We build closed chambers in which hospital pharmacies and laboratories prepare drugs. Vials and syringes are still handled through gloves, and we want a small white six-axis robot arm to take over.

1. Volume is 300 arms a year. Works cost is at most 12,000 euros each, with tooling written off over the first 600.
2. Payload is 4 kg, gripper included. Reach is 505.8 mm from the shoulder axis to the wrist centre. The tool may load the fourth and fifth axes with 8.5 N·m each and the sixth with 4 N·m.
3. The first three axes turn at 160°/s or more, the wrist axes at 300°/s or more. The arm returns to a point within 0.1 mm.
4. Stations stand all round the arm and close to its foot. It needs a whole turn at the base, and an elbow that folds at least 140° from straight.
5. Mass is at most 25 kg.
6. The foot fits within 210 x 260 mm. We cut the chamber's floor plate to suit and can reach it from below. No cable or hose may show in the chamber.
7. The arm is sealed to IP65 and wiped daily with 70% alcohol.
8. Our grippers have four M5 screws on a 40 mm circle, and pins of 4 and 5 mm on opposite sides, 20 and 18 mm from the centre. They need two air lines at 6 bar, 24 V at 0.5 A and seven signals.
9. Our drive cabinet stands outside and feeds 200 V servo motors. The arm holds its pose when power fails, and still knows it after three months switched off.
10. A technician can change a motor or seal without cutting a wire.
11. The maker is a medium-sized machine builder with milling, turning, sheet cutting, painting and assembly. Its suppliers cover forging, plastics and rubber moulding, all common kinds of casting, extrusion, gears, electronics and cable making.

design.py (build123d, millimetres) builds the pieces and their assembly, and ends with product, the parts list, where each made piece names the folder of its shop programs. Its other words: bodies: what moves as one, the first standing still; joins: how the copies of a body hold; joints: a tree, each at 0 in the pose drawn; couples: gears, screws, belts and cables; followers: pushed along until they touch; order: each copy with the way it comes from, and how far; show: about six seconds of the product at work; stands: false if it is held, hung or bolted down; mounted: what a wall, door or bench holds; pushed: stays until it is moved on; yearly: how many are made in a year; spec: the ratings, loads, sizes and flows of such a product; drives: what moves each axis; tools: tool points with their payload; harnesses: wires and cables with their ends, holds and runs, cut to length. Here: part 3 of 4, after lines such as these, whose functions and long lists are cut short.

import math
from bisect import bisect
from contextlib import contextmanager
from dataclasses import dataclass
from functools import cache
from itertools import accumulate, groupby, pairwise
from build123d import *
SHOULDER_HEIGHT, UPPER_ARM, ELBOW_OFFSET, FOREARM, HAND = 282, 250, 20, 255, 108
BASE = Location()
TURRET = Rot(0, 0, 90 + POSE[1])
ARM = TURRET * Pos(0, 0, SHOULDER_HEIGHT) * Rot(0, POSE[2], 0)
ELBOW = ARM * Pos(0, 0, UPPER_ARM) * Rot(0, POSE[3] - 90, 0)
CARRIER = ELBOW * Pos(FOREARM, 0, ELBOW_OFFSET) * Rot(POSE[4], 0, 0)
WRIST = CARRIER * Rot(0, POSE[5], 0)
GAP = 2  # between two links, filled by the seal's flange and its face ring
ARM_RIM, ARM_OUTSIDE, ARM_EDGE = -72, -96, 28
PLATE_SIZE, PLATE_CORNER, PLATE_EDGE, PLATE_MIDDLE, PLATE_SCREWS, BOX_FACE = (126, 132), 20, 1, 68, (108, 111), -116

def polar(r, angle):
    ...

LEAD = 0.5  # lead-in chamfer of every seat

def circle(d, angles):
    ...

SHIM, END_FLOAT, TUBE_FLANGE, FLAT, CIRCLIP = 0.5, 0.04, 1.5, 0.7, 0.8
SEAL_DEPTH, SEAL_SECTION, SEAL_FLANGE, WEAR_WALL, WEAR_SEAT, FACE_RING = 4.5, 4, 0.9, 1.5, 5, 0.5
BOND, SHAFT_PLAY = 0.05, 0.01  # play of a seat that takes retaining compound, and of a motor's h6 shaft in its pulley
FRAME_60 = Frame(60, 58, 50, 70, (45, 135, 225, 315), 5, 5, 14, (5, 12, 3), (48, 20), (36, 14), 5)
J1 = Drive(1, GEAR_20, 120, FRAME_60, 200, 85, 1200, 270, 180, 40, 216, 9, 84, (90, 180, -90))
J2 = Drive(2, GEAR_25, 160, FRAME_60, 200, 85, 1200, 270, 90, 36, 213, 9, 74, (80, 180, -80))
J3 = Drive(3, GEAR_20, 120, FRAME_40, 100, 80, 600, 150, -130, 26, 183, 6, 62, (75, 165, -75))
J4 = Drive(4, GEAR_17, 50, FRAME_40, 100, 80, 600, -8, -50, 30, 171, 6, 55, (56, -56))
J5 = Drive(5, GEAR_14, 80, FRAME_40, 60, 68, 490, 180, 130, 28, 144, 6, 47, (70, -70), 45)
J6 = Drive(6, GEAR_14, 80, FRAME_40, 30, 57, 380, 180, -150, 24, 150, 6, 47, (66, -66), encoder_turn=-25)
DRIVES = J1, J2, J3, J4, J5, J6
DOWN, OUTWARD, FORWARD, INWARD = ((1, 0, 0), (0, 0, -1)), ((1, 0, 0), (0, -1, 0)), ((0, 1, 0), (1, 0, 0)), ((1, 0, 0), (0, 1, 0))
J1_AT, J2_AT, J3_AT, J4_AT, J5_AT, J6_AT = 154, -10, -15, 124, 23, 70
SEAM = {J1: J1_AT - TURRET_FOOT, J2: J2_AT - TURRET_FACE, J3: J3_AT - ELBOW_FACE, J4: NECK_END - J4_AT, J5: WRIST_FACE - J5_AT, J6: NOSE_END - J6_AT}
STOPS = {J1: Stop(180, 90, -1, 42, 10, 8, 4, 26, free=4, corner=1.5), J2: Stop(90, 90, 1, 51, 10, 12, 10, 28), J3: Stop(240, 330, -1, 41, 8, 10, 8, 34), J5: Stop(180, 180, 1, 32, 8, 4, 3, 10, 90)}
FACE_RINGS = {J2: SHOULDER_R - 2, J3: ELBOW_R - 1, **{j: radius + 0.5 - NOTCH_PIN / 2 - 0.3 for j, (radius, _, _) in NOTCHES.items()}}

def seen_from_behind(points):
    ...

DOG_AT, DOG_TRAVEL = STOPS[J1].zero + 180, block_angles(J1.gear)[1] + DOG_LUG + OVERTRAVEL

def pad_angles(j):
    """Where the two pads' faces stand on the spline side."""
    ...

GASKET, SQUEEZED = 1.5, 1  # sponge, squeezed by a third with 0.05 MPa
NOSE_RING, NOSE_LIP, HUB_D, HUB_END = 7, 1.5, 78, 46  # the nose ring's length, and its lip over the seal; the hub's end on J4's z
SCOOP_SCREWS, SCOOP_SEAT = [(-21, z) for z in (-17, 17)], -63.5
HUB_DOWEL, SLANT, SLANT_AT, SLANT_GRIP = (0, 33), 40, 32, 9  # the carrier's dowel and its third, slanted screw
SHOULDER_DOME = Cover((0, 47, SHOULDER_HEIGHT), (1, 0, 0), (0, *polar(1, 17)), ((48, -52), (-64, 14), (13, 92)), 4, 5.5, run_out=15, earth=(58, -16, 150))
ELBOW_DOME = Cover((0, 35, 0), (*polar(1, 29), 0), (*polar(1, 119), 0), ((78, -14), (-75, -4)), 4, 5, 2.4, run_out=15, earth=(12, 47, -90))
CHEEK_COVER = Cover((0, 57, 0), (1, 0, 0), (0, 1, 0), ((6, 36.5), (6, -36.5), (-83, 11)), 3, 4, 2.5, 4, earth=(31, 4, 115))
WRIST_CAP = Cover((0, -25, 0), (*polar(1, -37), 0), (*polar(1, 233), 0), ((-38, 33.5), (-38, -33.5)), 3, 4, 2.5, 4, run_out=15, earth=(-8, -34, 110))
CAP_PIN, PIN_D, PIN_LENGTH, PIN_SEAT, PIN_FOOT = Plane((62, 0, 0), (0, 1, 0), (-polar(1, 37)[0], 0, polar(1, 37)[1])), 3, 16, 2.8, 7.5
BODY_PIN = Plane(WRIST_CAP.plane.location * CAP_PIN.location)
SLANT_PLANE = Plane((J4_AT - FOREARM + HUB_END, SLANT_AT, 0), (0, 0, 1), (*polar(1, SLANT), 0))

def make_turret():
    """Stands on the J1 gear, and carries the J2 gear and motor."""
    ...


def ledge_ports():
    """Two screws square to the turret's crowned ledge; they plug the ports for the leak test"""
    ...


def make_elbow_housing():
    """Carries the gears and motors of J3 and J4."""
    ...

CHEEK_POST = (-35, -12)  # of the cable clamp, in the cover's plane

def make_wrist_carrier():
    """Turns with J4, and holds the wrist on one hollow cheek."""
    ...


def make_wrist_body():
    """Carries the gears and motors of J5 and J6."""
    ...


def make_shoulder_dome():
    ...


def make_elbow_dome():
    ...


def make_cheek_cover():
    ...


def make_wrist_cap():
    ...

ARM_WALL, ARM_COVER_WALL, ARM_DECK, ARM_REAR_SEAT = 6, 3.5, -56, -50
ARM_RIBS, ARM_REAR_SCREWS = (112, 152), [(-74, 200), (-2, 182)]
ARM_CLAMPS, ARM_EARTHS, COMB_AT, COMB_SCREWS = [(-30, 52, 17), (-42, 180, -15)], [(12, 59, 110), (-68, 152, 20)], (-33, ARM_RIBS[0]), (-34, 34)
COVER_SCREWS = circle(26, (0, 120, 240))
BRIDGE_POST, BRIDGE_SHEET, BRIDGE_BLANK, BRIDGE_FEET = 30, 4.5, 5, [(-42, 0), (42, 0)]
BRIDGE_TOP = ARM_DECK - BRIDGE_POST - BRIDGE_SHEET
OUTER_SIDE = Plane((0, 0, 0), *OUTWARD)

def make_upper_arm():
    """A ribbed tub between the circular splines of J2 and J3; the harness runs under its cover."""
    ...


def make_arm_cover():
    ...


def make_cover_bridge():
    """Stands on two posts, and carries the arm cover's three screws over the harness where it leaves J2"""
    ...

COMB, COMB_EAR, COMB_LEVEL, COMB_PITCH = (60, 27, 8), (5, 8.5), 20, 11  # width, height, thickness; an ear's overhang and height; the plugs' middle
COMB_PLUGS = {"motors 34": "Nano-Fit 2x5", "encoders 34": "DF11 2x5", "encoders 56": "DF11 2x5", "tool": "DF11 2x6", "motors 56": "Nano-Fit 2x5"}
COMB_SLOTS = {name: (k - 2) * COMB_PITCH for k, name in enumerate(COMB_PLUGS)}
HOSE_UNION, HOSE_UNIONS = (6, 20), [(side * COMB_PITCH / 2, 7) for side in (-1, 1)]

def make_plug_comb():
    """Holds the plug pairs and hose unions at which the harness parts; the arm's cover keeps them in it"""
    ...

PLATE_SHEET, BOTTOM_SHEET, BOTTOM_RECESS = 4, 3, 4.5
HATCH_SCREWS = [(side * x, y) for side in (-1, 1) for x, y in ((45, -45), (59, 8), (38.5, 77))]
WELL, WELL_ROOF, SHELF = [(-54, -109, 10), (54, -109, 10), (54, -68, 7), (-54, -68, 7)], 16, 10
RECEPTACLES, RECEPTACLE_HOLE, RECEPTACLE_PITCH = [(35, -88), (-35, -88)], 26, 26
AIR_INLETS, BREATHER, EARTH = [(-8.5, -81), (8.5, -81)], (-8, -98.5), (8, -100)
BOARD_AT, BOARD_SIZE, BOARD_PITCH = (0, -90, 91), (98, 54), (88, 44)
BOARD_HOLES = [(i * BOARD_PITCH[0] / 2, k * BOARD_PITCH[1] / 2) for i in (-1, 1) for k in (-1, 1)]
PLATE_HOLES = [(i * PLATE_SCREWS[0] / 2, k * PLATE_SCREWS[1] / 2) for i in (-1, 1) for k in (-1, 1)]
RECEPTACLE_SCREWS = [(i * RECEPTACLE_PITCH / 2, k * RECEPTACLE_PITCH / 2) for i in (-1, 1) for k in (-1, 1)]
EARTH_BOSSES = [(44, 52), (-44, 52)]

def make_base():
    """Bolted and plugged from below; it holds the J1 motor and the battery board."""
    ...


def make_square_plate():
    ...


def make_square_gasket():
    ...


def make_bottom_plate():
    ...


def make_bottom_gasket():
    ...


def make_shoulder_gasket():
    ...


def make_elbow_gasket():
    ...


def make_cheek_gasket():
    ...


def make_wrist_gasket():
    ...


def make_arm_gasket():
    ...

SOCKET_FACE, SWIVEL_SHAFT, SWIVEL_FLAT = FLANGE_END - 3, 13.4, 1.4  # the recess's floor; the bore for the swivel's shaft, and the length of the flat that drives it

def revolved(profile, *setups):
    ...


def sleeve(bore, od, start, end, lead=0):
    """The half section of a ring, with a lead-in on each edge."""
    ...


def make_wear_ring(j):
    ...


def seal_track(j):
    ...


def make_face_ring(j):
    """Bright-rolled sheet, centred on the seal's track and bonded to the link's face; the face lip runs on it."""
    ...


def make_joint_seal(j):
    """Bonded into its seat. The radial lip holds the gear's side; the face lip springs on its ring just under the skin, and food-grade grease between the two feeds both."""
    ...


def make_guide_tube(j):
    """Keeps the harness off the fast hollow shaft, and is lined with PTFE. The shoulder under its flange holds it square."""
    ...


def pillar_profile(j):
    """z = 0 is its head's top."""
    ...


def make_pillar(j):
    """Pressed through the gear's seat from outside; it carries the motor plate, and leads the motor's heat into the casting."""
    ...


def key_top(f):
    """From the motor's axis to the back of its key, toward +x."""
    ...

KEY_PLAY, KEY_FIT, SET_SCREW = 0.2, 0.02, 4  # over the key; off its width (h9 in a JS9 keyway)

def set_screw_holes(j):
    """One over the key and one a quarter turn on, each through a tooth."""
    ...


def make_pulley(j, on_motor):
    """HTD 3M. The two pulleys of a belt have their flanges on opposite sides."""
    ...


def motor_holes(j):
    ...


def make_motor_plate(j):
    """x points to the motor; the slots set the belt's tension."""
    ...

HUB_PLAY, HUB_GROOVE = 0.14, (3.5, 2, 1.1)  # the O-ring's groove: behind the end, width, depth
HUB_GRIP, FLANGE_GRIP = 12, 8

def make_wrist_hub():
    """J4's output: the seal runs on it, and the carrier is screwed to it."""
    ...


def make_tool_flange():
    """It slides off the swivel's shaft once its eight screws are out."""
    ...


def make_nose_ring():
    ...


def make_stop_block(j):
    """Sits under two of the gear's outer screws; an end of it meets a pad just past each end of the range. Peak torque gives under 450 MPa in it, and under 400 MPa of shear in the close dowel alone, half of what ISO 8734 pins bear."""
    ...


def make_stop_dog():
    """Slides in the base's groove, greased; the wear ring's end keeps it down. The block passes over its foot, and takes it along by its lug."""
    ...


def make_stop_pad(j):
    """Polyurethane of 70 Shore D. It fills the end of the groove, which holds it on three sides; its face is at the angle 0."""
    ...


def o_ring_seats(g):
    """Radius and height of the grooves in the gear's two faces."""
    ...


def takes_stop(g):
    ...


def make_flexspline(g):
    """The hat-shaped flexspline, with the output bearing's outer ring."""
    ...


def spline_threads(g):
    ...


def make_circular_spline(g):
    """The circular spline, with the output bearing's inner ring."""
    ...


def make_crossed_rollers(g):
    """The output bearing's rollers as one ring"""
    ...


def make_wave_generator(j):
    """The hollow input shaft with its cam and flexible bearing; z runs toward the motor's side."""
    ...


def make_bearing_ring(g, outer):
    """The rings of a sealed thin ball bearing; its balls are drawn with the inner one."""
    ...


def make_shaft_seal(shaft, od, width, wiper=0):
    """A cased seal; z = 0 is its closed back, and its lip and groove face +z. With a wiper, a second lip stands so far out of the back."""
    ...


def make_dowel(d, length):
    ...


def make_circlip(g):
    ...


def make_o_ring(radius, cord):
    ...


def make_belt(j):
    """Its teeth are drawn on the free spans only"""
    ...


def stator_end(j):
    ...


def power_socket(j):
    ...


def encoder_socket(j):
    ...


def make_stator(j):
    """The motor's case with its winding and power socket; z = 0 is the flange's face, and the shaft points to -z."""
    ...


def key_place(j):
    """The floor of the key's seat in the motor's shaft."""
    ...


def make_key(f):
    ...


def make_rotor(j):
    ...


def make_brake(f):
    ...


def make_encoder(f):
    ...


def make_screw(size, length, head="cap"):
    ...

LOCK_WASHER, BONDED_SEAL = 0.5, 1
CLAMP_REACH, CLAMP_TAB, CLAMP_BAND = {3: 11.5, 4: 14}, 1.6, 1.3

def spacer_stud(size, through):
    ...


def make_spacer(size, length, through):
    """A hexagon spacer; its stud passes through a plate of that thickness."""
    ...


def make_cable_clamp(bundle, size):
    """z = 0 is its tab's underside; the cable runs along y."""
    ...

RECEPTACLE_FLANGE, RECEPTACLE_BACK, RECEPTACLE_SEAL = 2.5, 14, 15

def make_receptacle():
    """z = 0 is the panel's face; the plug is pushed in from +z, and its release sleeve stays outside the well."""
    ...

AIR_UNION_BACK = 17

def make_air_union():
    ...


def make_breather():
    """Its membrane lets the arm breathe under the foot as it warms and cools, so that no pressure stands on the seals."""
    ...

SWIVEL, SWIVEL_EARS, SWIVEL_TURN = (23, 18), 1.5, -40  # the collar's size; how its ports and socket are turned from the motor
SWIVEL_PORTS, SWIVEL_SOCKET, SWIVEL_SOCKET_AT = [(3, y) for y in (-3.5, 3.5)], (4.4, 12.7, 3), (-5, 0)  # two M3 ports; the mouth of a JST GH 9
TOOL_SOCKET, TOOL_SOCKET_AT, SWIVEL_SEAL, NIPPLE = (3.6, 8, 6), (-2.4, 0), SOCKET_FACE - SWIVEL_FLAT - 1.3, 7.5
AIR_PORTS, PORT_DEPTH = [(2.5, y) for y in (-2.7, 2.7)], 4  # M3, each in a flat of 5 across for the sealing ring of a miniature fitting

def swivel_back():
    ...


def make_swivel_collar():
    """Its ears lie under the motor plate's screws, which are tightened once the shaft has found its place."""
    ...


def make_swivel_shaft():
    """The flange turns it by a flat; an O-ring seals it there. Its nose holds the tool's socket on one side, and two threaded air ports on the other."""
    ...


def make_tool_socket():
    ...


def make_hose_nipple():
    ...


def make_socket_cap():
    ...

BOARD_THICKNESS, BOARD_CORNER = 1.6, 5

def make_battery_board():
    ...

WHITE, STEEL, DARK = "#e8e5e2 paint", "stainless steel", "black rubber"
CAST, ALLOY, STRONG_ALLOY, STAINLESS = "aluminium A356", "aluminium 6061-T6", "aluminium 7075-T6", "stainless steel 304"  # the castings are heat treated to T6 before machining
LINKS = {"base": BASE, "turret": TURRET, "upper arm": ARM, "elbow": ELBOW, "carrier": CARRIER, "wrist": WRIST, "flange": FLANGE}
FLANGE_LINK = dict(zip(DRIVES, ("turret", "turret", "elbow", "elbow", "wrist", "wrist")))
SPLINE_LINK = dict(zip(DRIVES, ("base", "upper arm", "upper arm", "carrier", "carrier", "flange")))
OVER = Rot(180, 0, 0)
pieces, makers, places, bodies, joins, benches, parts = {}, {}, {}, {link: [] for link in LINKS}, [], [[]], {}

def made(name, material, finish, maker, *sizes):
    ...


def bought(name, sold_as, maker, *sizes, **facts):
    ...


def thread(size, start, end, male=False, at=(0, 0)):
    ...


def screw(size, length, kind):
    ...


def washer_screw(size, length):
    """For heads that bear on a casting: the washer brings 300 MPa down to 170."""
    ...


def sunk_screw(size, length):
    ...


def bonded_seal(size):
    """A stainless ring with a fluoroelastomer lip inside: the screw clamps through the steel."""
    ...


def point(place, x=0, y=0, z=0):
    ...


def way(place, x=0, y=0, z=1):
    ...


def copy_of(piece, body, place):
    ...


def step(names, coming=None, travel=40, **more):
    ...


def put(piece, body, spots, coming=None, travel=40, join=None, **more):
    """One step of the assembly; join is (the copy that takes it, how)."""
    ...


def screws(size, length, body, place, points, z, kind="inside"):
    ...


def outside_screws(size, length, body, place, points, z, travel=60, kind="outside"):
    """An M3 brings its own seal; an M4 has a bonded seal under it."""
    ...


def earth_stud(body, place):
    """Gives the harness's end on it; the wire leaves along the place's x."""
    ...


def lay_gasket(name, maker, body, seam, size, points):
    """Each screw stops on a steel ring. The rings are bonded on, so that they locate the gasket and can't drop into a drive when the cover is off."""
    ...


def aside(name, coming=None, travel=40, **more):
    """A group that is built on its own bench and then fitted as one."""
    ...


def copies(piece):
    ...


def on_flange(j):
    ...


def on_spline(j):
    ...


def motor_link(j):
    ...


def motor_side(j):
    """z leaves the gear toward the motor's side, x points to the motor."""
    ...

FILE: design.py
def prepare_seat(j, link, host, face):
    """The shaft seal, with pillars, or with guide tube and shim; face is the mouth of the bearing's seat, with z into the wall."""
    g, out, (_, od, width) = j.gear, way(face, z=-1), j.gear.bearing
    size = "{}x{}x{}".format(*g.seal)
    seal = bought(f"Shaft seal {size}", f"radial shaft seal G {size}, FKM, springless", make_shaft_seal, *g.seal, material="rubber FKM", finish=DARK)
    if link == motor_link(j):
        put(seal, link, face * Pos(0, 0, width + 0.2 + g.seal[2]) * OVER, out, 90, (host, "press"))
        pillar = made({J4: "J3 pillar"}.get(j, f"J{j.number} pillar"), ALLOY, "aluminium", make_pillar, j)
        head = j.plate_start - pillar_profile(j)[-1][1]
        put(pillar, link, [motor_side(j) * Pos(x, y, head) for x, y in circle(j.pillar_circle, j.pillar_angles)], out, 70, (host, "press"))
        return
    if j is not J6:
        put(made(f"J{j.number} guide tube", "stainless steel 303", STEEL, make_guide_tube, j), link, face * Pos(0, 0, g.far_seal + TUBE_FLANGE) * OVER, out, 50, (host, "glue"))
    put(seal, link, face * Pos(0, 0, g.far_seal) * OVER, out, 90, (host, "press"))
    shim = bought(f"Shim {od}", f"hardened shim ring for a bearing of {od} mm, picked from 0.3 to 0.7 thick for 0.02 to 0.07 of end float", revolved, sleeve(g.seal[1], od - 0.1, 0, SHIM), material="spring steel", finish="steel")
    put(shim, link, face * Pos(0, 0, width + END_FLOAT), out, 90)


def press_bearing(j, link, face, generator):
    """On the bench: by its inner ring, up to the shaft's shoulder, while the shaft's other end stands on the press's table."""
    g, (number, od, width) = j.gear, j.gear.bearing
    rings = [bought(f"Bearing {number} {side} ring", f"sealed ball bearing {number}-2RU C3 {g.shaft}x{od}x{width}", make_bearing_ring, g, side == "outer",
                    material="bearing steel 100Cr6", finish="steel", grams=round((od ** 2 - g.shaft ** 2) * width / 480)) for side in ("outer", "inner")]
    outer, inner = copy_of(rings[0], link, face), copy_of(rings[1], f"J{j.number} input", face)
    step([outer, inner], way(face), 40)
    joins.append([inner, generator, "press"])


def fit_lip_seal(j, link, host, mouth):
    """mouth has its z toward the gear, and every seal's groove faces that way. J5 and J6 have their tracks at the skin, and need no face lip."""
    name, shaft, out = f"J{j.number} lip seal", seal_track(j), way(mouth, z=1 if j is J6 else -1)
    if j in FACE_RINGS:
        return put(made(name, "rubber FKM", DARK, make_joint_seal, j), link, mouth, out, 60, (host, "glue"))
    sizes = shaft, shaft + 2 * SEAL_SECTION, SEAL_DEPTH
    seal = bought(name, "radial shaft seal {:g}x{:g}x{:g}, FKM, with a wiper lip".format(*sizes), make_shaft_seal, *sizes, NOSE_LIP if j is J6 else 1, material="rubber FKM", finish=DARK)
    return put(seal, link, mouth, out, 60, (host, "press"))


def fit_face_ring(j, link, host, face):
    put(made(f"J{j.number} face ring", "stainless steel 316", STEEL, make_face_ring, j), link, face, way(face), 20, (host, "glue"))


def o_ring(radius, cord=1):
    size = f"{2 * radius - cord:.0f}x{cord}"
    return bought(f"O-ring {size}", f"ORING {size}", make_o_ring, radius, cord, material="rubber FKM")


def fit_o_ring(j, link, side):
    (radius, z), place = o_ring_seats(j.gear)[side], on_flange(j)
    put(o_ring(radius), link, place * Pos(0, 0, z + 0.4 - 0.8 * side), way(place), 80)


def fit_gear(j, host):
    """The gear unit, into the link that holds its outer ring."""
    g, link, place, seam = j.gear, FLANGE_LINK[j], on_flange(j), SEAM[j]
    prepare_seat(j, link, host, place * OVER)
    if j not in (J4, J6):
        put(made(f"Wear ring {g.size}", "stainless steel 316", STEEL, make_wear_ring, j), link, place * Pos(0, 0, seam), way(place), 80, (host, "press"))
    if j in (J1, J2, J3):
        fit_face_ring(j, link, host, place * Pos(0, 0, seam))
    fit_o_ring(j, link, 0)
    unit = f"strain wave reducer, hollow hat type, size {g.size}, {j.ratio}:1, with crossed roller output bearing" + " and two H7 dowel holes in its outer ring" * takes_stop(g)
    clocked = place * Rot(0, 0, STOPS[j].at if j in STOPS else 0)
    part = lambda name, maker, sizes, share, **facts: bought(name, unit, maker, sizes, material="alloy steel 42CrMo4", finish="steel", grams=round(g.grams * share), **facts)
    kind, tapped = f"{g.size} by {j.ratio}", spline_threads(g)
    flexspline = copy_of(part(f"Flexspline {kind}", make_flexspline, g, 0.4), link, clocked)
    rollers = copy_of(part(f"Crossed rollers {kind}", make_crossed_rollers, g, 0.05), link, place)
    spline = copy_of(part(f"Circular spline {kind}", make_circular_spline, g, 0.32, threads=[thread(g.screw, tapped.top, tapped.floor, at=at) for at in tapped.at]),
                     SPLINE_LINK[j], on_spline(j) * Rot(0, 0, j.clocked))
    generator = copy_of(part(f"J{j.number} wave generator", make_wave_generator, j, 0.23), f"J{j.number} input", motor_side(j))
    with aside(f"J{j.number} gear", way(place), 110):
        step([flexspline, rollers, spline, generator])
        press_bearing(j, link, place * OVER, generator)
        press_bearing(j, SPLINE_LINK[j], on_spline(j) * Pos(0, 0, g.length), generator)
    parts[j, "gear"] = [generator, flexspline if j.number % 2 else spline]
    holes, length = g.outer_holes, {14: 22, 17: 25, 20: 30, 25: 30}[g.size]
    if j in STOPS:
        stop = STOPS[j]
        block = made("J1 stop block" if stop.free else f"Stop block {g.size}", "alloy steel 42CrMo4", "blackened steel", make_stop_block, j)
        dowel = bought("Hard dowel {}x{}".format(*g.dowel), "hardened dowel pin ISO 8734 {} m6 x {}".format(*g.dowel), make_dowel, *g.dowel, material="bearing steel 100Cr6", finish="steel")
        put(dowel, link, [clocked * Pos(*at, g.ring) for at in g.dowel_holes], way(place), 20, (flexspline, "press"))
        parts[j, "stop"] = put(block, link, clocked * Pos(0, 0, g.ring), way(place))
        holes.sort(key=lambda at: math.dist(at, polar(g.outer_circle / 2, stop.at)))
        screws(g.screw, {14: 25, 20: 35, 25: 40}[g.size], link, place, [holes.pop(0), holes.pop(0)], g.ring + stop.seat)
    screws(g.screw, length, link, place, holes, g.ring)
    fit_o_ring(j, SPLINE_LINK[j], 1)
    if j is J4:
        fit_lip_seal(j, link, host, place * Pos(0, 0, seam) * OVER)


def prepare_output(j, host):
    """What goes into the link on the circular spline before the two meet."""
    g, link, place = j.gear, SPLINE_LINK[j], on_spline(j)
    prepare_seat(j, link, host, place * Pos(0, 0, g.length))
    if j in STOPS:
        stop, (start, end) = STOPS[j], pad_angles(j)
        top = place * Pos(0, 0, g.relief + stop.free)
        floor = top * Pos(0, 0, stop.depth)
        pad = made("J1 stop pad" if stop.free else f"Stop pad {g.size}", "TPU", "#c99a3c plastic", make_stop_pad, j)
        put(pad, link, [floor * Rot(0, 0, start) * OVER, top * Rot(0, 0, end)], way(place, z=-1), 40, (host, "glue"))
        if stop.free:
            parts[j, "dog"] = put(made("J1 stop dog", "alloy steel 42CrMo4", "blackened steel", make_stop_dog), "J1 dog", floor * Rot(0, 0, DOG_AT) * OVER, way(place, z=-1))
    if j not in (J4, J6):
        fit_lip_seal(j, link, host, place * Pos(0, 0, SEAM[j] + GAP))


def bolt_output(j, grip):
    size, length, place, z = j.gear.screw, 20 if grip > 10 else 16, on_spline(j), j.gear.length + grip
    piece = screw(size, length, "inside") if j is J4 else washer_screw(size, length)
    put(piece, SPLINE_LINK[j], [place * Pos(x, y, z) for x, y in j.inner_holes], way(place), length + 1)


def fit_spacer(size, length, through, link, place, ground=False):
    stud = spacer_stud(size, through)
    sold_as = f"hexagon spacer M{size} x {length}, male and female, stud {stud} long" + ", precision grade, length within 0.02" * ground
    spacer = bought(f"Spacer M{size}x{length} stud {stud}", sold_as, make_spacer, size, length, through, material="mild steel S235", finish="zinc steel",
                    threads=[thread(size, 0, -stud, True), thread(size, length, length - 2 * size)])
    return put(spacer, link, place, way(place), stud + 1)


clamp_seats = {}


def wheel(j, role):
    return made(f"J{j.number} {role} pulley", STRONG_ALLOY, "aluminium", make_pulley, j, role == "motor")


def fit_swivel(place):
    unit, shaft_place = "rotary joint for 2 air lines, with slip ring for 9 circuits of 1 A and tool socket, built to order", on_spline(J6)
    with aside("swivel", way(place), 110):
        collar = copy_of(bought("Swivel collar", unit, make_swivel_collar, material=ALLOY, finish="aluminium",
                                threads=[thread(3, SWIVEL[1], SWIVEL[1] - 4, at=point(swivel_back(), *at)[:2]) for at in SWIVEL_PORTS]), "wrist", place)
        shaft = copy_of(bought("Swivel shaft", unit, make_swivel_shaft, material=STAINLESS, finish=STEEL, threads=[thread(3, SOCKET_FACE, SOCKET_FACE - PORT_DEPTH, at=at) for at in AIR_PORTS]), "flange", shaft_place)
        socket = copy_of(bought("Tool socket", unit, make_tool_socket, material="PBT-GF30", finish="black plastic"), "flange", shaft_place * Pos(*TOOL_SOCKET_AT, SOCKET_FACE))
        step([collar, shaft, socket])
        put(o_ring(SWIVEL_SHAFT / 2 - 0.4), "flange", shaft_place * Pos(0, 0, SWIVEL_SEAL), way(shaft_place), 10)
        nipple = bought("Hose nipple", "barbed nipple M3 with sealing ring, for hose of 2 mm bore", make_hose_nipple, material="brass C360", finish="nickel", threads=[thread(3, 0, -3, True)])
        put(nipple, "wrist", [place * swivel_back() * Pos(*at) for at in SWIVEL_PORTS], way(place), 10)
    parts[J6, "swivel"] = collar


def fit_belt(j, way_in):
    """The gear's pulley, with the belt laid round it."""
    g, link, place, name = j.gear, motor_link(j), motor_side(j), f"J{j.number}"
    path, generator = [way(place, *move) for move in way_in], parts[j, "gear"][0]
    # Retaining compound fills the play round the input pulley's flat.
    parts[j, "input wheel"] = put(wheel(j, "input"), f"{name} input", place * Pos(0, 0, j.pulley_start), join=(generator, "glue"), path=path)
    circlip = bought(f"Circlip {g.hub}", f"light circlip for a shaft of {g.hub} mm", make_circlip, g, material="spring steel", finish="blackened steel", flexible=True)
    put(circlip, f"{name} input", place * Pos(0, 0, j.pulley_start + j.pulley_length), join=(generator, "snap"), path=path)
    belt = bought(f"{name} belt", f"toothed belt HTD {j.belt_length}-3M-{j.belt}", make_belt, j, material="rubber CR", finish=DARK)
    parts[j, "belt"] = put(belt, link, place * Pos(0, 0, j.pulley_start + 1.25), path=path)

def fit_motor(j, way_in, spacer=None):
    """The motor on its plate. A spacer (pillar's angle, length, the clamp's direction) takes the place of one plate screw, for a cable clamp."""
    f, link, place, name = j.frame, motor_link(j), motor_side(j), f"J{j.number}"
    axis = place * Pos(j.centres, 0, 0)
    with aside(f"{name} motor", path=[way(place, *move) for move in way_in]):
        put(made(f"{name} motor plate", STRONG_ALLOY, "aluminium", make_motor_plate, j), link, place * Pos(0, 0, j.plate_start))
        face = axis * Pos(0, 0, j.motor_face)
        unit = (f"AC servo motor {name}, built to order for the arm: {j.watts} W 200 V, {f.size} frame, 3000 rpm rated and {6000 if f is FRAME_60 else 7000} at most, keyed shaft {f.shaft} x {j.motor_shaft:g}, "
                f"{j.motor_length} long behind its flange with thin 24 V holding brake and 17-bit multi-turn absolute kit encoder")
        part = lambda role, maker, sizes, share, finish: bought(f"{name} {role}", unit, maker, sizes, material="mild steel S235", finish=finish, grams=round(j.motor_grams * share))
        stator = copy_of(part("stator", make_stator, j, 0.52, "black paint"), link, face)
        rotor = copy_of(part("rotor", make_rotor, j, 0.19, "steel"), f"{name} rotor", face)
        brake = copy_of(part("brake", make_brake, f, 0.24, "zinc steel"), link, face * Pos(0, 0, stator_end(j)))
        encoder = copy_of(part("encoder", make_encoder, f, 0.05, "#8c1d18 plastic"), link, face * Pos(0, 0, stator_end(j) + f.brake[1]) * Rot(0, 0, j.socket + j.encoder_turn))
        step([stator, rotor, brake, encoder], way(place), 30)
        screws(f.screw, 2 * f.screw, link, place, motor_holes(j), j.motor_face + f.flange)
        key = bought("Key {0}x{0}x{1}".format(*f.key), "parallel key DIN 6885 A {0}x{0}x{1}".format(*f.key), make_key, f, material="steel C45", finish="steel")
        put(key, f"{name} rotor", face * key_place(j), path=[way(place, 4, 0, 0), way(place, z=-20)])
        hub = axis * Pos(0, 0, j.pulley_start + j.pulley_length + 1) * OVER
        driver = put(wheel(j, "motor"), f"{name} rotor", hub, way(hub), 20)
        for (hole, _), tip in zip(set_screw_holes(j), (key_top(f), (f.shaft - SHAFT_PLAY) / 2)):
            grub = hub * hole.location * Pos(0, 0, tip + SET_SCREW)
            put(bought(f"Set screw M3x{SET_SCREW}", f"ISO4026 M3x{SET_SCREW} 45H with locking patch", make_screw, 3, SET_SCREW, "set"), f"{name} rotor", grub, way(grub), 20)
    parts[j, "motor"], parts[j, "wheels"] = [stator, rotor, encoder], [driver, parts[j, "input wheel"]]
    if j is J6:
        fit_swivel(place * Pos(0, 0, j.motor_face))
    size, ears = j.pillar[1], SWIVEL_EARS * (j is J6)
    plain = [angle for angle in j.pillar_angles if not spacer or angle != spacer[0]]
    parts[j, "plate screw"] = screws(size, {3: 10, 4: 12}[size], link, place, circle(j.pillar_circle, plain), j.motor_face + ears)
    if spacer:
        angle, length, direction = spacer
        foot = place * Rot(0, 0, angle) * Pos(j.pillar_circle / 2, 0, j.motor_face + ears)
        fit_spacer(size, length, f.plate + 2, link, foot)
        clamp_seats[link] = link, size, foot * Pos(0, 0, length) * Rot(0, 0, direction)


def close(link, name, maker, gasket, gasket_maker, cover, unhook=()):
    place = LINKS[link] * cover.plane.location
    lay_gasket(gasket, gasket_maker, link, place, cover.screw, cover.screws)
    put(made(name, CAST, WHITE, maker), link, place, path=[*unhook, way(place, z=90)])
    outside_screws(cover.screw, {3: 10, 4: 12}[cover.screw], link, place, cover.screws, cover.grip)


# ---------------------------------------------------------------- Order of assembly
base = put(made("Base", CAST, WHITE, make_base), "base", BASE)
prepare_output(J1, base)
with aside("turret", [0, 0, 1], 70):
    turret = put(made("Turret", CAST, WHITE, make_turret), "turret", TURRET)
    fit_gear(J1, turret)
    fit_gear(J2, turret)
    fit_belt(J2, [(0, 0, 14), (-12, 0, 110)])
    fit_motor(J2, [(0, 0, 14), (-12, 0, 110)], (-80, 60, 112))
    for port, _ in ledge_ports():
        outside_screws(4, 6, "turret", TURRET * port.location, [(0, 0)], 0, 20, "button")
bolt_output(J1, J1.wall)
fit_belt(J1, [(0, 0, 124)])
fit_motor(J1, [(0, 0, 14), (-3, 0, 110)], (180, 45, 110))

with aside("upper arm", way(on_spline(J2)), 90):
    upper_arm = put(made("Upper arm", CAST, WHITE, make_upper_arm), "upper arm", ARM)
    prepare_output(J2, upper_arm)
    prepare_output(J3, upper_arm)
bolt_output(J2, J2.far_wall)

with aside("elbow", way(on_spline(J3), z=-1), 80):
    elbow = put(made("Elbow housing", CAST, WHITE, make_elbow_housing), "elbow", ELBOW)
    fit_gear(J4, elbow)
    fit_belt(J4, [(0, 0, 14), (14, 0, 56), (110, 0, 30)])
    fit_motor(J4, [(0, 0, 41), (68, 8, 73)])
    fit_gear(J3, elbow)
    fit_belt(J3, [(0, 0, 12), (8, 0, 4), (0, 0, 90)])
    fit_motor(J3, [(0, 0, 9), (24, 0, 1), (0, 0, 100)], (165, 30, 65))
bolt_output(J3, J3.far_wall)

with aside("hub", way(on_spline(J4)), 70):
    hub = put(made("Wrist hub", "stainless steel 303", STEEL, make_wrist_hub), "carrier", on_spline(J4))
    prepare_output(J4, hub)
    put(o_ring(HUB_D / 2 - HUB_PLAY / 4 - HUB_GROOVE[2] / 2, 1.5), "carrier", on_spline(J4) * Pos(0, 0, HUB_END - HUB_GROOVE[0] - HUB_GROOVE[1] / 2), way(on_spline(J4)), 10)
    put(bought("Dowel 4x8", "ISO2338 4x8", revolved, sleeve(0, 4, 0, 8)), "carrier", on_spline(J4) * Pos(*HUB_DOWEL, HUB_END - 5), way(on_spline(J4)), 10, (hub, "press"))
bolt_output(J4, HUB_GRIP)
with aside("carrier", way(on_spline(J4)), 20):
    carrier = put(made("Wrist carrier", CAST, WHITE, make_wrist_carrier), "carrier", CARRIER)
    fit_face_ring(J4, "carrier", carrier, on_spline(J4) * Pos(0, 0, SEAM[J4] + GAP) * OVER)
    prepare_output(J5, carrier)
outside_screws(4, 30, "carrier", CARRIER * Plane.YZ.location, SCOOP_SCREWS, SCOOP_SEAT, kind="button")
screws(4, 16, "carrier", CARRIER * SLANT_PLANE.location, [(0, 0)], SLANT_GRIP)

with aside("wrist", way(on_spline(J5), z=-1), 70):
    wrist = put(made("Wrist body", CAST, WHITE, make_wrist_body), "wrist", WRIST)
    pin = bought(f"Dowel {PIN_D}x{PIN_LENGTH}", f"ISO2338 {PIN_D}x{PIN_LENGTH}", revolved, sleeve(0, PIN_D, 0, PIN_LENGTH))
    put(pin, "wrist", WRIST * BODY_PIN.location * Pos(0, 0, -PIN_FOOT), way(WRIST * BODY_PIN.location), 10, (wrist, "press"))
    fit_gear(J6, wrist)
    with aside("nose ring", way(on_flange(J6)), 20):
        nose_ring = put(made("Nose ring", ALLOY, WHITE, make_nose_ring), "wrist", on_flange(J6), join=(wrist, "press"))
        fit_lip_seal(J6, "wrist", nose_ring, on_flange(J6) * Pos(0, 0, SEAM[J6] - NOSE_LIP) * OVER)
    with aside("flange", way(on_spline(J6)), 60):
        flange = put(made("Tool flange", "stainless steel 316", STEEL, make_tool_flange), "flange", on_spline(J6))
        prepare_output(J6, flange)
    outside_screws(3, 16, "flange", on_spline(J6), J6.inner_holes, J6.gear.length + FLANGE_GRIP)
    fit_belt(J6, [(0, 0, 10.5), (8, 0, 3), (0, 0, 9), (90, 0, 40)])
    fit_motor(J6, [(0, 0, 22), (60, 0, 60)], (-66, 40, 105))
    fit_gear(J5, wrist)
    fit_belt(J5, [(0, 0, 12), (30, 0, 8), (10, 0, 80)])
bolt_output(J5, CHEEK_COVER.origin[1] - J5_AT - J5.gear.length)

well, board_place = Pos(0, 0, WELL_ROOF) * OVER, Plane(BOARD_AT, *OUTWARD).location
receptacles = []
for role, contacts, (x, y) in zip(("Power", "Signal"), ("31 contacts 250 V 5 A, one leading", "26 contacts"), seen_from_behind(RECEPTACLES)):
    piece = bought(f"{role} receptacle", f"sealed square-flange push-pull receptacle, keyed, {contacts}", make_receptacle, material=ALLOY, finish="nickel", grams=45)
    put(o_ring(RECEPTACLE_SEAL), "base", well * Pos(x, y, 0.4), [0, 0, -1], 45)
    receptacles.append(put(piece, "base", well * Pos(x, y), [0, 0, -1], 45))
    screws(3, 8, "base", well * Pos(x, y), RECEPTACLE_SCREWS, RECEPTACLE_FLANGE, "outside")
*inlets, vent = [well * Pos(*at) for at in seen_from_behind([*AIR_INLETS, BREATHER])]
put(bonded_seal(8), "base", [*inlets, vent], [0, 0, -1], 45)
put(bought("Breather", "screw-in vent M8 with PTFE membrane, IP67", make_breather, material="stainless steel 316", finish=STEEL, threads=[thread(8, 0, -SHELF, True)]), "base", vent * Pos(0, 0, BONDED_SEAL), [0, 0, -1], 45)
put(bought("Air union", "push-in bulkhead union M8, 4 mm tube outside and 3 mm inside", make_air_union, material="stainless steel 316", finish=STEEL, threads=[thread(8, 0, -SHELF, True)]),
    "base", [inlet * Pos(0, 0, BONDED_SEAL) for inlet in inlets], [0, 0, -1], 45)
earth_stud("base", Pos(*EARTH) * well)
arm_outside, cheek = ARM * OUTER_SIDE.location, CARRIER * CHEEK_COVER.plane.location
arm_deck = arm_outside * Pos(0, 0, -ARM_DECK)
earths = {name: earth_stud("base", OUTER_SIDE.location * Pos(*at, -BOARD_AT[1]) * Rot(0, 0, angle)) for name, at, angle in zip(("supply", "base"), EARTH_BOSSES, (180, 0))}
for name, (x, z, angle) in zip(("lower arm", "upper arm"), ARM_EARTHS):
    earths[name] = earth_stud("upper arm", arm_deck * Pos(x, z) * Rot(0, 0, angle))
for link, cover in (("turret", SHOULDER_DOME), ("elbow", ELBOW_DOME), ("carrier", CHEEK_COVER), ("wrist", WRIST_CAP)):
    earths[link] = earth_stud(link, LINKS[link] * cover.plane.location * Pos(*cover.earth[:2]) * Rot(0, 0, cover.earth[2]))
board = put(made("Battery board", "FR4", "green", make_battery_board), "base", board_place, [0, -1, 0])
screws(3, 8, "base", board_place, BOARD_HOLES, BOARD_THICKNESS)

comb_place = arm_deck * Pos(*COMB_AT) * Rot(90, 0, 0)  # z points to the shoulder
with aside("comb", way(arm_deck)):
    comb = put(made("Plug comb", "acetal (POM)", "black plastic", make_plug_comb), "upper arm", comb_place * Pos(0, 0, -COMB[2] / 2))
    union = bought("Hose union", "straight push-in union for 3 mm tube", revolved, sleeve(2, HOSE_UNION[0], -HOSE_UNION[1] / 2, HOSE_UNION[1] / 2, LEAD), material="brass C360", finish="nickel")
    put(union, "upper arm", [comb_place * Pos(*at) for at in HOSE_UNIONS], way(comb_place), 20, (comb, "press"))
screws(4, 14, "upper arm", arm_deck * Pos(*COMB_AT), [(x, 0) for x in COMB_SCREWS], COMB_EAR[1])
for name, (x, z, angle) in zip(("lower arm", "upper arm"), ARM_CLAMPS):
    fit_spacer(4, 20, 0, "upper arm", arm_deck * Pos(x, z))
    clamp_seats[name] = "upper arm", 4, arm_deck * Pos(x, z, 20) * Rot(0, 0, angle)
cheek_post = cheek * Pos(*CHEEK_POST)
fit_spacer(3, 12, 0, "carrier", cheek_post)
clamp_seats["carrier"] = "carrier", 3, cheek_post * Pos(0, 0, 12) * Rot(0, 0, 90)
BUNDLE = {"base": 9, "turret": 9, "lower arm": 8, "upper arm": 8, "elbow": 8, "carrier": 7, "wrist": 7}
holds = {}
for name, (link, size, place) in clamp_seats.items():
    piece = bought(f"Cable clamp {BUNDLE[name]} M{size}", f"cushioned cable clamp {BUNDLE[name]} mm for M{size}", make_cable_clamp, BUNDLE[name], size, material=STAINLESS, finish=STEEL)
    way_in = [(0, 0, 5), (-8, 0, 2), (15, 0, 70)] if link == "wrist" else [(0, 0, 77)]
    holds[name] = {"by": put(piece, link, place, path=[way(place, *move) for move in way_in]), "at": point(place, CLAMP_REACH[size], 0, CLAMP_TAB / 2), "along": way(place, 0, 1, 0)}
    last_clamp_screw = screws(size, 2 * size, link, place, [(0, 0)], CLAMP_TAB)
# The harness is laid here; J5's motor follows, once the swivel behind it has its hoses.
fit_motor(J5, [(0, 0, 4), (18, 0, 3), (76, 0, 30)])
put(bought("Port plug", "ISO4026 M3x3 A4 with thread sealant", make_screw, 3, 3, "set", finish=STEEL), "flange", [on_spline(J6) * Pos(*at, SOCKET_FACE) for at in AIR_PORTS], way(on_spline(J6)), 10)
put(bought("Socket cap", "blanking plug 18 mm", make_socket_cap, material="silicone", finish="#adadad rubber"), "flange", on_spline(J6) * Pos(0, 0, SOCKET_FACE), way(on_spline(J6)), 10, (flange, "press"))

castings = dict(zip(LINKS, (base, turret, upper_arm, elbow, carrier, wrist)))
for at in BRIDGE_FEET:
    fit_spacer(4, BRIDGE_POST, 0, "upper arm", arm_deck * Pos(*at), ground=True)
put(made("Cover bridge", "mild steel S235", "zinc steel", make_cover_bridge), "upper arm", arm_deck * Pos(0, 0, BRIDGE_POST), way(arm_deck))
put(sunk_screw(4, 10), "upper arm", [arm_outside * Pos(*at, -BRIDGE_TOP) for at in BRIDGE_FEET], way(arm_deck), 12)
lay_gasket("Arm gasket", make_arm_gasket, "upper arm", arm_outside * Pos(0, 0, -ARM_RIM), 4, ARM_REAR_SCREWS)
put(made("Arm cover", CAST, WHITE, make_arm_cover), "upper arm", ARM, way(arm_outside))
outside_screws(4, 12, "upper arm", arm_outside, COVER_SCREWS, -ARM_OUTSIDE, kind="button")
outside_screws(4, 30, "upper arm", arm_outside * OVER, seen_from_behind(ARM_REAR_SCREWS), ARM_REAR_SEAT)
close("turret", "Shoulder dome", make_shoulder_dome, "Shoulder gasket", make_shoulder_gasket, SHOULDER_DOME)
close("elbow", "Elbow dome", make_elbow_dome, "Elbow gasket", make_elbow_gasket, ELBOW_DOME)
close("carrier", "Cheek cover", make_cheek_cover, "Cheek gasket", make_cheek_gasket, CHEEK_COVER)
close("wrist", "Wrist cap", make_wrist_cap, "Wrist gasket", make_wrist_gasket, WRIST_CAP, [way(WRIST * BODY_PIN.location, z=10)])
box_face = Plane((0, BOX_FACE, PLATE_MIDDLE), *OUTWARD).location
lay_gasket("Square gasket", make_square_gasket, "base", box_face, 4, PLATE_HOLES)
put(made("Square plate", "aluminium 5052-H32", "#d6d3d0 paint", make_square_plate), "base", box_face * Pos(0, 0, SQUEEZED), [0, -1, 0])
outside_screws(4, 12, "base", box_face, PLATE_HOLES, SQUEEZED + PLATE_SHEET, kind="button")
hatch = Pos(0, 0, BOTTOM_RECESS) * Rot(0, 180, 0)
lay_gasket("Bottom gasket", make_bottom_gasket, "base", hatch, 3, HATCH_SCREWS)
put(made("Bottom plate", STAINLESS, STEEL, make_bottom_plate), "base", hatch * Pos(0, 0, SQUEEZED), [0, 0, -1])
put(sunk_screw(3, 8), "base", [hatch * Pos(x, y, SQUEEZED + BOTTOM_SHEET) for x, y in HATCH_SCREWS], [0, 0, -1], 12)


# ---------------------------------------------------------------- Harness
# The controller stands in a cabinet of its own and plugs in under the base. Its stop circuit cuts the six amplifiers and the brake supply.
#   200 V three-phase from one amplifier an axis, 1.6 A rated and 5 A peak at most: power receptacle, U, V and W to each motor's Nano-Fit.
#   24 V from one brake output an axis, 0.3 A to lift and then 12 V, 1.8 W, to hold: power receptacle, two wires to the same Nano-Fit.
#   Earth: power receptacle, an AWG20 trunk of 0.07 ohm with a stud in every casting, and a branch to each motor's Nano-Fit.
#   5 V, 0.5 A, from the servo board: signal receptacle, the battery board's fuse, two wires to each encoder's JST GH; and one screened RS-485 pair an encoder.
#   3.6 V from the battery board's cell, 0.2 mA: each encoder's turn counter, on two more wires. The screens are earthed in the controller.
#   24 V, 0.5 A, and seven signals from the tool I/O, and two air lines: signal receptacle, board and air unions to the swivel in J6.
def encoder_nets(*served):
    return ["+5V", "GND", "VBAT", "GND", *(f"SD{j.number}_{side}" for j in served for side in "PN"), "SCREEN"]


ENCODER_CABLES = (J1,), (J2,), (J3, J4), (J5, J6)
ENCODER_NETS = [net for served in ENCODER_CABLES for net in encoder_nets(*served)]
TOOL_NETS = ["TOOL_24V", "TOOL_0V", *(f"TOOL_IO{k}" for k in range(1, 8))]
CONTROLLER_NETS = ["+5V_IN", "GND", *encoder_nets(*DRIVES)[4:], "CELL_SENSE", *TOOL_NETS, "GND"]
MOTOR_WIRE = {200: (22, 1.6), 100: (26, 0.9), 60: (26, 0.6), 30: (26, 0.4)}  # watts: AWG, amps
COLOURS = "red", "black", "orange", "brown", "blue", "violet", "white", "grey", "yellow"


def along(frame, *spots):
    return [point(frame, *spot) for spot in spots]


def solder_cups(k, rings):
    face, cups = Pos(*RECEPTACLES[k], WELL_ROOF + RECEPTACLE_BACK), [at for d, count in rings for at in circle(d, [i * 360 / count for i in range(count)])]
    return {"on": receptacles[k], "by": "solder", "at": point(face), "out": way(face), "pins": {str(i): point(face, *at) for i, at in enumerate(cups, 1)}}


def plug(piece, kind, mouth, out, keyed):
    return {"on": piece, "by": kind, "at": point(mouth), "out": way(mouth, *out), "row": way(mouth, 0, 1, 0), "keyed": keyed}


def motor_plugs(*served):
    ends = {}
    for j in served:
        face, keyed = motor_side(j) * Pos(j.centres, 0, j.motor_face), f"marked J{j.number}; the branch reaches no other motor"
        ends[f"m{j.number}"] = plug(parts[j, "motor"][0], "Nano-Fit 2x3", face * power_socket(j), (0, 0, 1), keyed)
        ends[f"e{j.number}"] = plug(parts[j, "motor"][2], "JST GH 7", face * encoder_socket(j), (1, 0, 0), keyed)
    return {name: {**end, "after": parts[J5, "plate screw"]} if name in ("m5", "e5") else end for name, end in ends.items()}


def fitting(piece, mouth, out=1):
    return {"on": piece, "by": "fitting", "at": point(mouth), "out": way(mouth, z=out)}


def comb_ends(side):
    ends = {name: plug(comb, kind, comb_place * Pos(COMB_SLOTS[name], COMB_LEVEL), (0, 0, side), f"marked {name}, by colour and by its slot") for name, kind in COMB_PLUGS.items()}
    if side < 0:
        ends = {name: {**end, "mates": f"Arm.{name}"} for name, end in ends.items()}
    return {**ends, **{f"union{k}": fitting(f"Hose union-{k}", comb_place * Pos(*at, side * HOSE_UNION[1] / 2), side) for k, at in enumerate(HOSE_UNIONS, 1)}}


def comb_jackets(side):
    """Where the screened pairs end, a little short of their plugs."""
    return {f"jacket {axes}": {"by": "strip", "body": "upper arm", "at": point(comb_place, COMB_SLOTS[f"encoders {axes}"], COMB_LEVEL, 20 * side), "along": way(comb_place, z=side)} for axes in (34, 56)}


def base_plugs(side):
    """The power lead's two plug pairs lie on the shelf behind the receptacles."""
    ends = {name: plug(base, kind, Pos(0, y, z) * Rot(90, 0, 0), (side, 0, 0), "by size") for name, kind, y, z in (("motors 12", "Micro-Fit 2x5", -73, 34.5), ("motors 36", "Micro-Fit 2x10", -64, 42))}
    return ends if side > 0 else {name: {**end, "mates": f"Power lead.{name}"} for name, end in ends.items()}


def in_line(kind, link, at, direction):
    """A crimped splice, or the place where a screened cable's jacket is stripped and its pairs go on twisted."""
    return {"by": kind, "body": link, "at": point(LINKS[link], *at), "along": way(LINKS[link], *direction)}


def motor_cores(*served):
    """Net, wire and amps of each motor's phases and brake."""
    cores = []
    for j in served:
        n, (gauge, amps) = j.number, MOTOR_WIRE[j.watts]
        cores += [(f"{phase}{n}", f"AWG{gauge} flex PTFE {colour}", amps) for phase, colour in zip("UVW", ("red", "white", "black"))]
        cores += [(f"BRAKE{n}", "AWG26 flex PTFE yellow", 0.3), (f"BRAKE{n}_RETURN", "AWG26 flex PTFE blue", 0.3)]
    return cores


def signal_cores(nets, gauge, supply=0.5):
    return [(net, f"AWG{gauge} flex PTFE {COLOURS[k % 9]}", supply if net in ("+5V_IN", "+5V", "GND", *TOOL_NETS[:2]) else 0.02) for k, net in enumerate(nets)]


def straight(cores, start, end, first=1):
    """Pin for pin, from the start's pin first on."""
    return [[net, f"{start}.{first + k}", f"{end}.{k + 1}", wire, amps] for k, (net, wire, amps) in enumerate(cores)]


def earth_wire(start, end, gauge=20):
    return ["PE", f"{start}.1", end if "." in end else f"{end}.1", f"AWG{gauge} flex PTFE green-yellow"]


def motor_wires(start, *served):
    wires = [wire for k, j in enumerate(served) for wire in straight(motor_cores(j), start, f"m{j.number}", 5 * k + 1)]
    return wires + [earth_wire(f"{motor_link(j)} splice", f"m{j.number}.6", 22) for j in served]


def data_pairs(served, start, end, first=1):
    """One miniature pair for each encoder; its served screen gives with the twist. Solder sleeves join it to AWG30 tails."""
    pin = lambda net: encoder_nets(*served).index(net)
    return [{"kind": "1x2xAWG34 screened twisted-pair PTFE torsion cable", "d": 0.9, "from": start, "to": end,
             "cores": [[net, str(first + pin(net)), str(1 + pin(net)), colour, 0.01] for net, colour in zip(encoder_nets(j)[4:], ("blue", "violet", "bare"))]} for j in served]


def supply_wires(start, end, first=1):
    return straight(signal_cores(encoder_nets()[:4], 30, 0.18), start, end, first)


def data_tails(served, start, end, first=1):
    return [[net, f"{start}.{k}", f"{end}.{k}", wire, amps] for k, (net, wire, amps) in enumerate(signal_cores(encoder_nets(*served), 30), first)][4:]


def encoder_tails(start, *served):
    """Two encoders share their supply wires, which branch in solder sleeves where the pairs' jackets end."""
    nets = encoder_nets(*served)
    return [[net, f"{start}.{k if k < 5 else nets.index(net) + 1}", f"e{j.number}.{k}", wire, amps] for j in served for k, (net, wire, amps) in enumerate(signal_cores(encoder_nets(j), 30, 0.09), 1)]


def hoses(start, end):
    return [{"kind": "PU hose 3 mm", "d": 3, "from": f"{start}{k}", "to": f"{end}{k}"} for k in (1, 2)]


def twisted(*via):
    return {"via": list(via), "cover": "twisted"}


def comb_runs(clamp, lengths):
    """From a clamp to each plug and union in the comb."""
    runs = [[clamp, length, name.replace("encoders", "jacket")] for name, length in zip(comb_ends(1), lengths)]
    return runs + [twisted(name, 17, name.replace("jacket", "encoders")) for name in comb_jackets(1)]


def harness(name, ends, held, runs, wires, cables=()):
    return {"name": name, "after": last_clamp_screw, "ends": ends, "holds": {hold: holds[hold] for hold in held}, "runs": runs, "wires": wires, "cables": list(cables)}


power_lead = harness(
    "Power lead", {"power": solder_cups(0, ((18, 18), (11, 12), (0, 1))), "earth": earths["supply"], **base_plugs(1)}, [],
    [["power", 42, "motors 12"], ["power", 50, "motors 36"], ["power", 45, [24, -92, 42], "earth"]],
    [*straight(motor_cores(J1, J2), "power", "motors 12"), *straight(motor_cores(*DRIVES[2:]), "power", "motors 36", 11), earth_wire("earth", "power.31", 18)])
signal_lead = harness(
    "Signal lead", {"signal": solder_cups(1, ((17, 16), (10, 10))), "controller": {"board": board, "ref": "J1"}}, [],
    [twisted("signal", 65, [-28, -106, 54], "controller")], straight(signal_cores(CONTROLLER_NETS, 26), "signal", "controller"))

# Across the joints the strands lie loose and greased, with no braid, tie or common jacket, so that each twists by itself.
# They lie along the axis for 115 mm at J1, 130 at J4 and 65 at J5. If those stretches take all the twist, it is 1600, 2100 and 1850 degrees a metre;
# the pairs are given 2200, the earth trunk 2500 and the finer wires more. The stiff hoses roll in the loops too, and take 600 at most over their whole lengths.
# With the plugs in the base or in the comb parted, a loom is drawn back through its joint, housings and all, to change a belt, seal or gear.
holds["inlet"] = {"at": [-19, -53, 44.7], "along": holds["base"]["along"]}
first_pins = list(accumulate((len(encoder_nets(*served)) for served in ENCODER_CABLES), initial=1))
encoder_lines = list(zip(ENCODER_CABLES, first_pins, ("base jacket", "turret jacket", "jacket 34", "jacket 56"), ("e1", "e2", "encoders 34", "encoders 56")))
arm_loom = harness(
    "Arm",
    {**base_plugs(-1), **comb_ends(1), **comb_jackets(1), **motor_plugs(J1, J2), "encoders": {"board": board, "ref": "J2"}, "tool lines": {"board": board, "ref": "J3"},
     "jackets": in_line("strip", "base", (-27.5, -76.5, 44.7), (0.34, 0.94, 0)), "base splice": in_line("splice", "base", (-18, -76, 56), (0, 1, 0)), "turret splice": in_line("splice", "turret", (44, 62, 308), (-0.6, -0.8, 0)),
     "base jacket": in_line("strip", "base", (-2, 0, 20), (0.1, 0.85, -0.5)), "turret jacket": in_line("strip", "turret", (-44, 90, 254), (-0.3, 0.3, -0.9)),
     **{f"{name} earth": earths[name] for name in ("base", "turret", "lower arm")},
     **{f"air{k}": fitting(f"Air union-{k}", Pos(*at, WELL_ROOF - BONDED_SEAL + AIR_UNION_BACK)) for k, at in enumerate(AIR_INLETS, 1)}},
    ["inlet", "base", "turret", "lower arm"],
    [["motors 12", 32, "inlet"], ["motors 36", 19, "inlet"], ["base earth", 30, "base splice", 30, "inlet"], ["air1", 46, [-11, -78, 46], "inlet"], ["air2", 62, [0, -80, 52], "inlet"],
     twisted("encoders", 70, [0, -106, 58], "jackets"), ["jackets", 25, "inlet"], ["tool lines", 100, [20, -108, 60], [0, -90, 58], "inlet"], ["inlet", 17, "base"],
     ["base", 75, [-5, -8, 42], "m1"], ["base", 50, "base jacket"], twisted("base jacket", 27, "e1"),
     ["base", 330, [-6, -17, 44], [0, 0, 62], *along(TURRET, (0, 0, 172), (18, 6, 192), (46, 20, 212), (48, 56, 234), (45, 76, 250)), "turret"],
     ["turret", 120, *along(TURRET, (0, 82, 276), (-34, 72, 258)), "m2"], ["turret", 95, *along(TURRET, (-10, 82, 280)), "turret jacket"], twisted("turret jacket", 34, "e2"), ["turret", 60, "turret splice", 32, "turret earth"],
     ["turret", 235, *along(TURRET, (8, 72, 278), (0, 50, SHOULDER_HEIGHT), (0, 16, SHOULDER_HEIGHT)), *along(ARM, (0, -58, 0), (-6, -77, 20)), "lower arm"],
     ["lower arm", 48, "lower arm earth"], *comb_runs("lower arm", (70, 47, 41, 55, 55, 56, 52))],
    [*motor_wires("motors 12", J1, J2), *straight(motor_cores(J3, J4), "motors 36", "motors 34"), *straight(motor_cores(J5, J6), "motors 36", "motors 56", 11),
     *(wire for served, first, jacket, end in encoder_lines for wire in (*supply_wires("encoders", end, first), *data_tails(served, "encoders", "jackets", first), *data_tails(served, jacket, end))),
     *straight(signal_cores(TOOL_NETS, 30), "tool lines", "tool"),
     earth_wire("base earth", "base splice"), earth_wire("base splice", "turret splice"), earth_wire("turret splice", "turret earth"), earth_wire("turret splice", "lower arm earth")],
    [*(pair for served, first, jacket, _ in encoder_lines for pair in data_pairs(served, "jackets", jacket, first)), *hoses("air", "union")])

swivel_face = motor_side(J6) * Pos(0, 0, J6.motor_face) * swivel_back()  # its two hoses are pushed on at the bench, and drawn back through the guide tubes to the comb
forearm_loom = harness(
    "Forearm",
    {**comb_ends(-1), **comb_jackets(-1), **motor_plugs(*DRIVES[2:]), "swivel": plug(parts[J6, "swivel"], "JST GH 9", swivel_face * Pos(*SWIVEL_SOCKET_AT), (0, 0, 1), "by size"),
     "elbow jacket": in_line("strip", "elbow", (57, 33.5, -17.5), (0.81, -0.57, 0.14)), "wrist jacket": in_line("strip", "wrist", (2.5, -7, -3), (-0.7, 0.55, 0.45)),
     "elbow splice": in_line("splice", "elbow", (40, 22, -30), (-1, 0, 0)), "carrier splice": in_line("splice", "carrier", (-6, 63, -29), (1, 0, 0)), "wrist splice": in_line("splice", "wrist", (-3, -7, -13), (-0.3, 0, -0.95)),
     **{f"{name} earth": earths[name] for name in ("upper arm", "elbow", "carrier", "wrist")},
     **{f"nipple{k}": {**fitting(f"Hose nipple-{k}", swivel_face * Pos(*at, NIPPLE)), "after": f"Hose nipple-{k}"} for k, at in enumerate(SWIVEL_PORTS, 1)}},
    ["upper arm", "elbow", "carrier", "wrist"],
    [*comb_runs("upper arm", (70, 49, 47, 65, 65, 60, 59)), ["upper arm earth", 48, "upper arm"],
     ["upper arm", 225, *along(ARM, (-10, -80, 232), (0, -61, UPPER_ARM)), *along(ELBOW, (0, 14, 0), (7, 33, -12)), "elbow"],
     ["elbow", 100, *along(ELBOW, (38, 50, -28), (0, 50, -16)), "m3"], ["elbow", 95, *along(ELBOW, (62, 54, -8), (64, 60, 20)), "m4"], ["elbow", 30, "elbow splice", 46, "elbow earth"],
     ["elbow", 28, "elbow jacket"], twisted("elbow jacket", 145, *along(ELBOW, (62, 28, -24), (52, 36, -32), (20, 60, -28), (-20, 78, -10)), "e3"), twisted("elbow jacket", 115, *along(ELBOW, (68, 28, -13), (71, 40, -9), (62, 56, 0), (36, 60, 24)), "e4"),
     ["elbow", 450, *along(ELBOW, (58, 54, -16), (50, 74, -4), (22, 84, 10), (8, 58, 34), (22, 28, 39), (36, 9, 32), (50, 1, 22), (103, 0, ELBOW_OFFSET)), *along(CARRIER, (-86, 0, 0), (-70, 16, 0), (-62, 48, 0)), "carrier"],
     ["carrier", 50, *along(CARRIER, (-20, 66, -14)), "carrier splice", 42, "carrier earth"],
     ["carrier", 240, *along(CARRIER, (-14, 73, 0), (0, 57, 0)), *along(WRIST, (0, -3, 0), (2, -17, 9), (4, -36, 23), (6, -61, 0), (6, -36, -24)), "wrist"],
     ["wrist", 65, *along(WRIST, (-4, -16, -18), (-8, -34, -22)), "m5"], ["wrist", 27, "m6"], ["wrist", 22, "wrist splice", 26, "wrist earth"],
     ["wrist", 17.3, "wrist jacket"], twisted("wrist jacket", 85, *along(WRIST, (-6, -12, -14), (-6, -45, -22)), "e5"), twisted("wrist jacket", 18, "e6"),
     ["wrist", 40, "swivel"], ["wrist", 31, "nipple1"], ["wrist", 31, "nipple2"]],
    [*motor_wires("motors 34", J3, J4), *motor_wires("motors 56", J5, J6), *encoder_tails("elbow jacket", J3, J4), *encoder_tails("wrist jacket", J5, J6),
     *supply_wires("encoders 34", "elbow jacket"), *supply_wires("encoders 56", "wrist jacket"), *data_tails((J3, J4), "encoders 34", "jacket 34"), *data_tails((J5, J6), "encoders 56", "jacket 56"),
     *straight(signal_cores(TOOL_NETS, 30), "tool", "swivel"), *(earth_wire(*pair) for pair in pairwise(("upper arm earth", "elbow splice", "carrier splice", "wrist splice"))),
     *(earth_wire(f"{link} splice", f"{link} earth") for link in ("elbow", "carrier", "wrist"))],
    [*data_pairs((J3, J4), "jacket 34", "elbow jacket"), *data_pairs((J5, J6), "jacket 56", "wrist jacket"), *hoses("union", "nipple")])
harnesses = [power_lead, signal_lead, arm_loom, forearm_loom]

if __name__ == "__main__":
    assembly = Compound(children=[
        *copies("Base"),  # Base
        *copies("Shaft seal 30x37x4"),  # Shaft seal 30x37x4
        *copies("J1 pillar"),  # J1 pillar
        *copies("J1 stop pad"),  # J1 stop pad
        *copies("J1 stop dog"),  # J1 stop dog
        *copies("J1 lip seal"),  # J1 lip seal
        *copies("Turret"),  # Turret
        *copies("J1 guide tube"),  # J1 guide tube
        *copies("Shim 42"),  # Shim 42
        *copies("Wear ring 20"),  # Wear ring 20
        *copies("J1 face ring"),  # J1 face ring
        *copies("O-ring 77x1"),  # O-ring 77x1
        *copies("Flexspline 20 by 120"),  # Flexspline 20 by 120
        *copies("Crossed rollers 20 by 120"),  # Crossed rollers 20 by 120
        *copies("Circular spline 20 by 120"),  # Circular spline 20 by 120
        *copies("J1 wave generator"),  # J1 wave generator
        *copies("Bearing 6806 outer ring"),  # Bearing 6806 outer ring
        *copies("Bearing 6806 inner ring"),  # Bearing 6806 inner ring
        *copies("Hard dowel 3x10"),  # Hard dowel 3x10
        *copies("J1 stop block"),  # J1 stop block
        *copies("Screw M3x35"),  # Screw M3x35
        *copies("Screw M3x30"),  # Screw M3x30
        *copies("O-ring 55x1"),  # O-ring 55x1
        *copies("Shaft seal 35x42x4"),  # Shaft seal 35x42x4
        *copies("J2 pillar"),  # J2 pillar
        *copies("Wear ring 25"),  # Wear ring 25
        *copies("J2 face ring"),  # J2 face ring

        *copies("O-ring 93x1"),  # O-ring 93x1
        *copies("Flexspline 25 by 160"),  # Flexspline 25 by 160
        *copies("Crossed rollers 25 by 160"),  # Crossed rollers 25 by 160
        *copies("Circular spline 25 by 160"),  # Circular spline 25 by 160
        *copies("J2 wave generator"),  # J2 wave generator
        *copies("Bearing 6807 outer ring"),  # Bearing 6807 outer ring
        *copies("Bearing 6807 inner ring"),  # Bearing 6807 inner ring
        *copies("Hard dowel 4x12"),  # Hard dowel 4x12
        *copies("Stop block 25"),  # Stop block 25
        *copies("Screw M4x40"),  # Screw M4x40
        *copies("Screw M4x30"),  # Screw M4x30
        *copies("O-ring 68x1"),  # O-ring 68x1
        *copies("J2 input pulley"),  # J2 input pulley
        *copies("Circlip 33"),  # Circlip 33
        *copies("J2 belt"),  # J2 belt
        *copies("J2 motor plate"),  # J2 motor plate
        *copies("J2 stator"),  # J2 stator
        *copies("J2 rotor"),  # J2 rotor
        *copies("J2 brake"),  # J2 brake
        *copies("J2 encoder"),  # J2 encoder
        *copies("Screw M5x10"),  # Screw M5x10
        *copies("Key 5x5x12"),  # Key 5x5x12
        *copies("J2 motor pulley"),  # J2 motor pulley
        *copies("Set screw M3x4"),  # Set screw M3x4
        *copies("Screw M4x12"),  # Screw M4x12
        *copies("Spacer M4x60 stud 12"),  # Spacer M4x60 stud 12
        *copies("Bonded seal M4"),  # Bonded seal M4
        *copies("Button screw M4x6"),  # Button screw M4x6
        *copies("Washer screw M3x20"),  # Washer screw M3x20
        *copies("J1 input pulley"),  # J1 input pulley
        *copies("Circlip 28"),  # Circlip 28
        *copies("J1 belt"),  # J1 belt
        *copies("J1 motor plate"),  # J1 motor plate
        *copies("J1 stator"),  # J1 stator
        *copies("J1 rotor"),  # J1 rotor
        *copies("J1 brake"),  # J1 brake
        *copies("J1 encoder"),  # J1 encoder
        *copies("J1 motor pulley"),  # J1 motor pulley
        *copies("Spacer M4x45 stud 12"),  # Spacer M4x45 stud 12
        *copies("Upper arm"),  # Upper arm
        *copies("J2 guide tube"),  # J2 guide tube
        *copies("Shim 47"),  # Shim 47
        *copies("Stop pad 25"),  # Stop pad 25
        *copies("J2 lip seal"),  # J2 lip seal
        *copies("J3 guide tube"),  # J3 guide tube
        *copies("Stop pad 20"),  # Stop pad 20
        *copies("J3 lip seal"),  # J3 lip seal
        *copies("Washer screw M4x20"),  # Washer screw M4x20
        *copies("Elbow housing"),  # Elbow housing
        *copies("Shaft seal 25x32x4"),  # Shaft seal 25x32x4
        *copies("J3 pillar"),  # J3 pillar
        *copies("O-ring 67x1"),  # O-ring 67x1
        *copies("Flexspline 17 by 50"),  # Flexspline 17 by 50
        *copies("Crossed rollers 17 by 50"),  # Crossed rollers 17 by 50
        *copies("Circular spline 17 by 50"),  # Circular spline 17 by 50
        *copies("J4 wave generator"),  # J4 wave generator
        *copies("Bearing 6805 outer ring"),  # Bearing 6805 outer ring
        *copies("Bearing 6805 inner ring"),  # Bearing 6805 inner ring
        *copies("Screw M3x25"),  # Screw M3x25
        *copies("O-ring 47x1"),  # O-ring 47x1
        *copies("J4 lip seal"),  # J4 lip seal
        *copies("J4 input pulley"),  # J4 input pulley
        *copies("Circlip 23"),  # Circlip 23
        *copies("J4 belt"),  # J4 belt
        *copies("J4 motor plate"),  # J4 motor plate
        *copies("J4 stator"),  # J4 stator
        *copies("J4 rotor"),  # J4 rotor
        *copies("J4 brake"),  # J4 brake
        *copies("J4 encoder"),  # J4 encoder
        *copies("Screw M4x8"),  # Screw M4x8
        *copies("Key 3x3x8"),  # Key 3x3x8
        *copies("J4 motor pulley"),  # J4 motor pulley
        *copies("J3 face ring"),  # J3 face ring
        *copies("J3 wave generator"),  # J3 wave generator
        *copies("Stop block 20"),  # Stop block 20
        *copies("J3 input pulley"),  # J3 input pulley
        *copies("J3 belt"),  # J3 belt
        *copies("J3 motor plate"),  # J3 motor plate
        *copies("J3 stator"),  # J3 stator
        *copies("J3 rotor"),  # J3 rotor
        *copies("J3 brake"),  # J3 brake
        *copies("J3 encoder"),  # J3 encoder
        *copies("J3 motor pulley"),  # J3 motor pulley
        *copies("Spacer M4x30 stud 11"),  # Spacer M4x30 stud 11
        *copies("Wrist hub"),  # Wrist hub
        *copies("J4 guide tube"),  # J4 guide tube
        *copies("Shim 37"),  # Shim 37
        *copies("O-ring 75x1.5"),  # O-ring 75x1.5
        *copies("Dowel 4x8"),  # Dowel 4x8
        *copies("Screw M3x20"),  # Screw M3x20
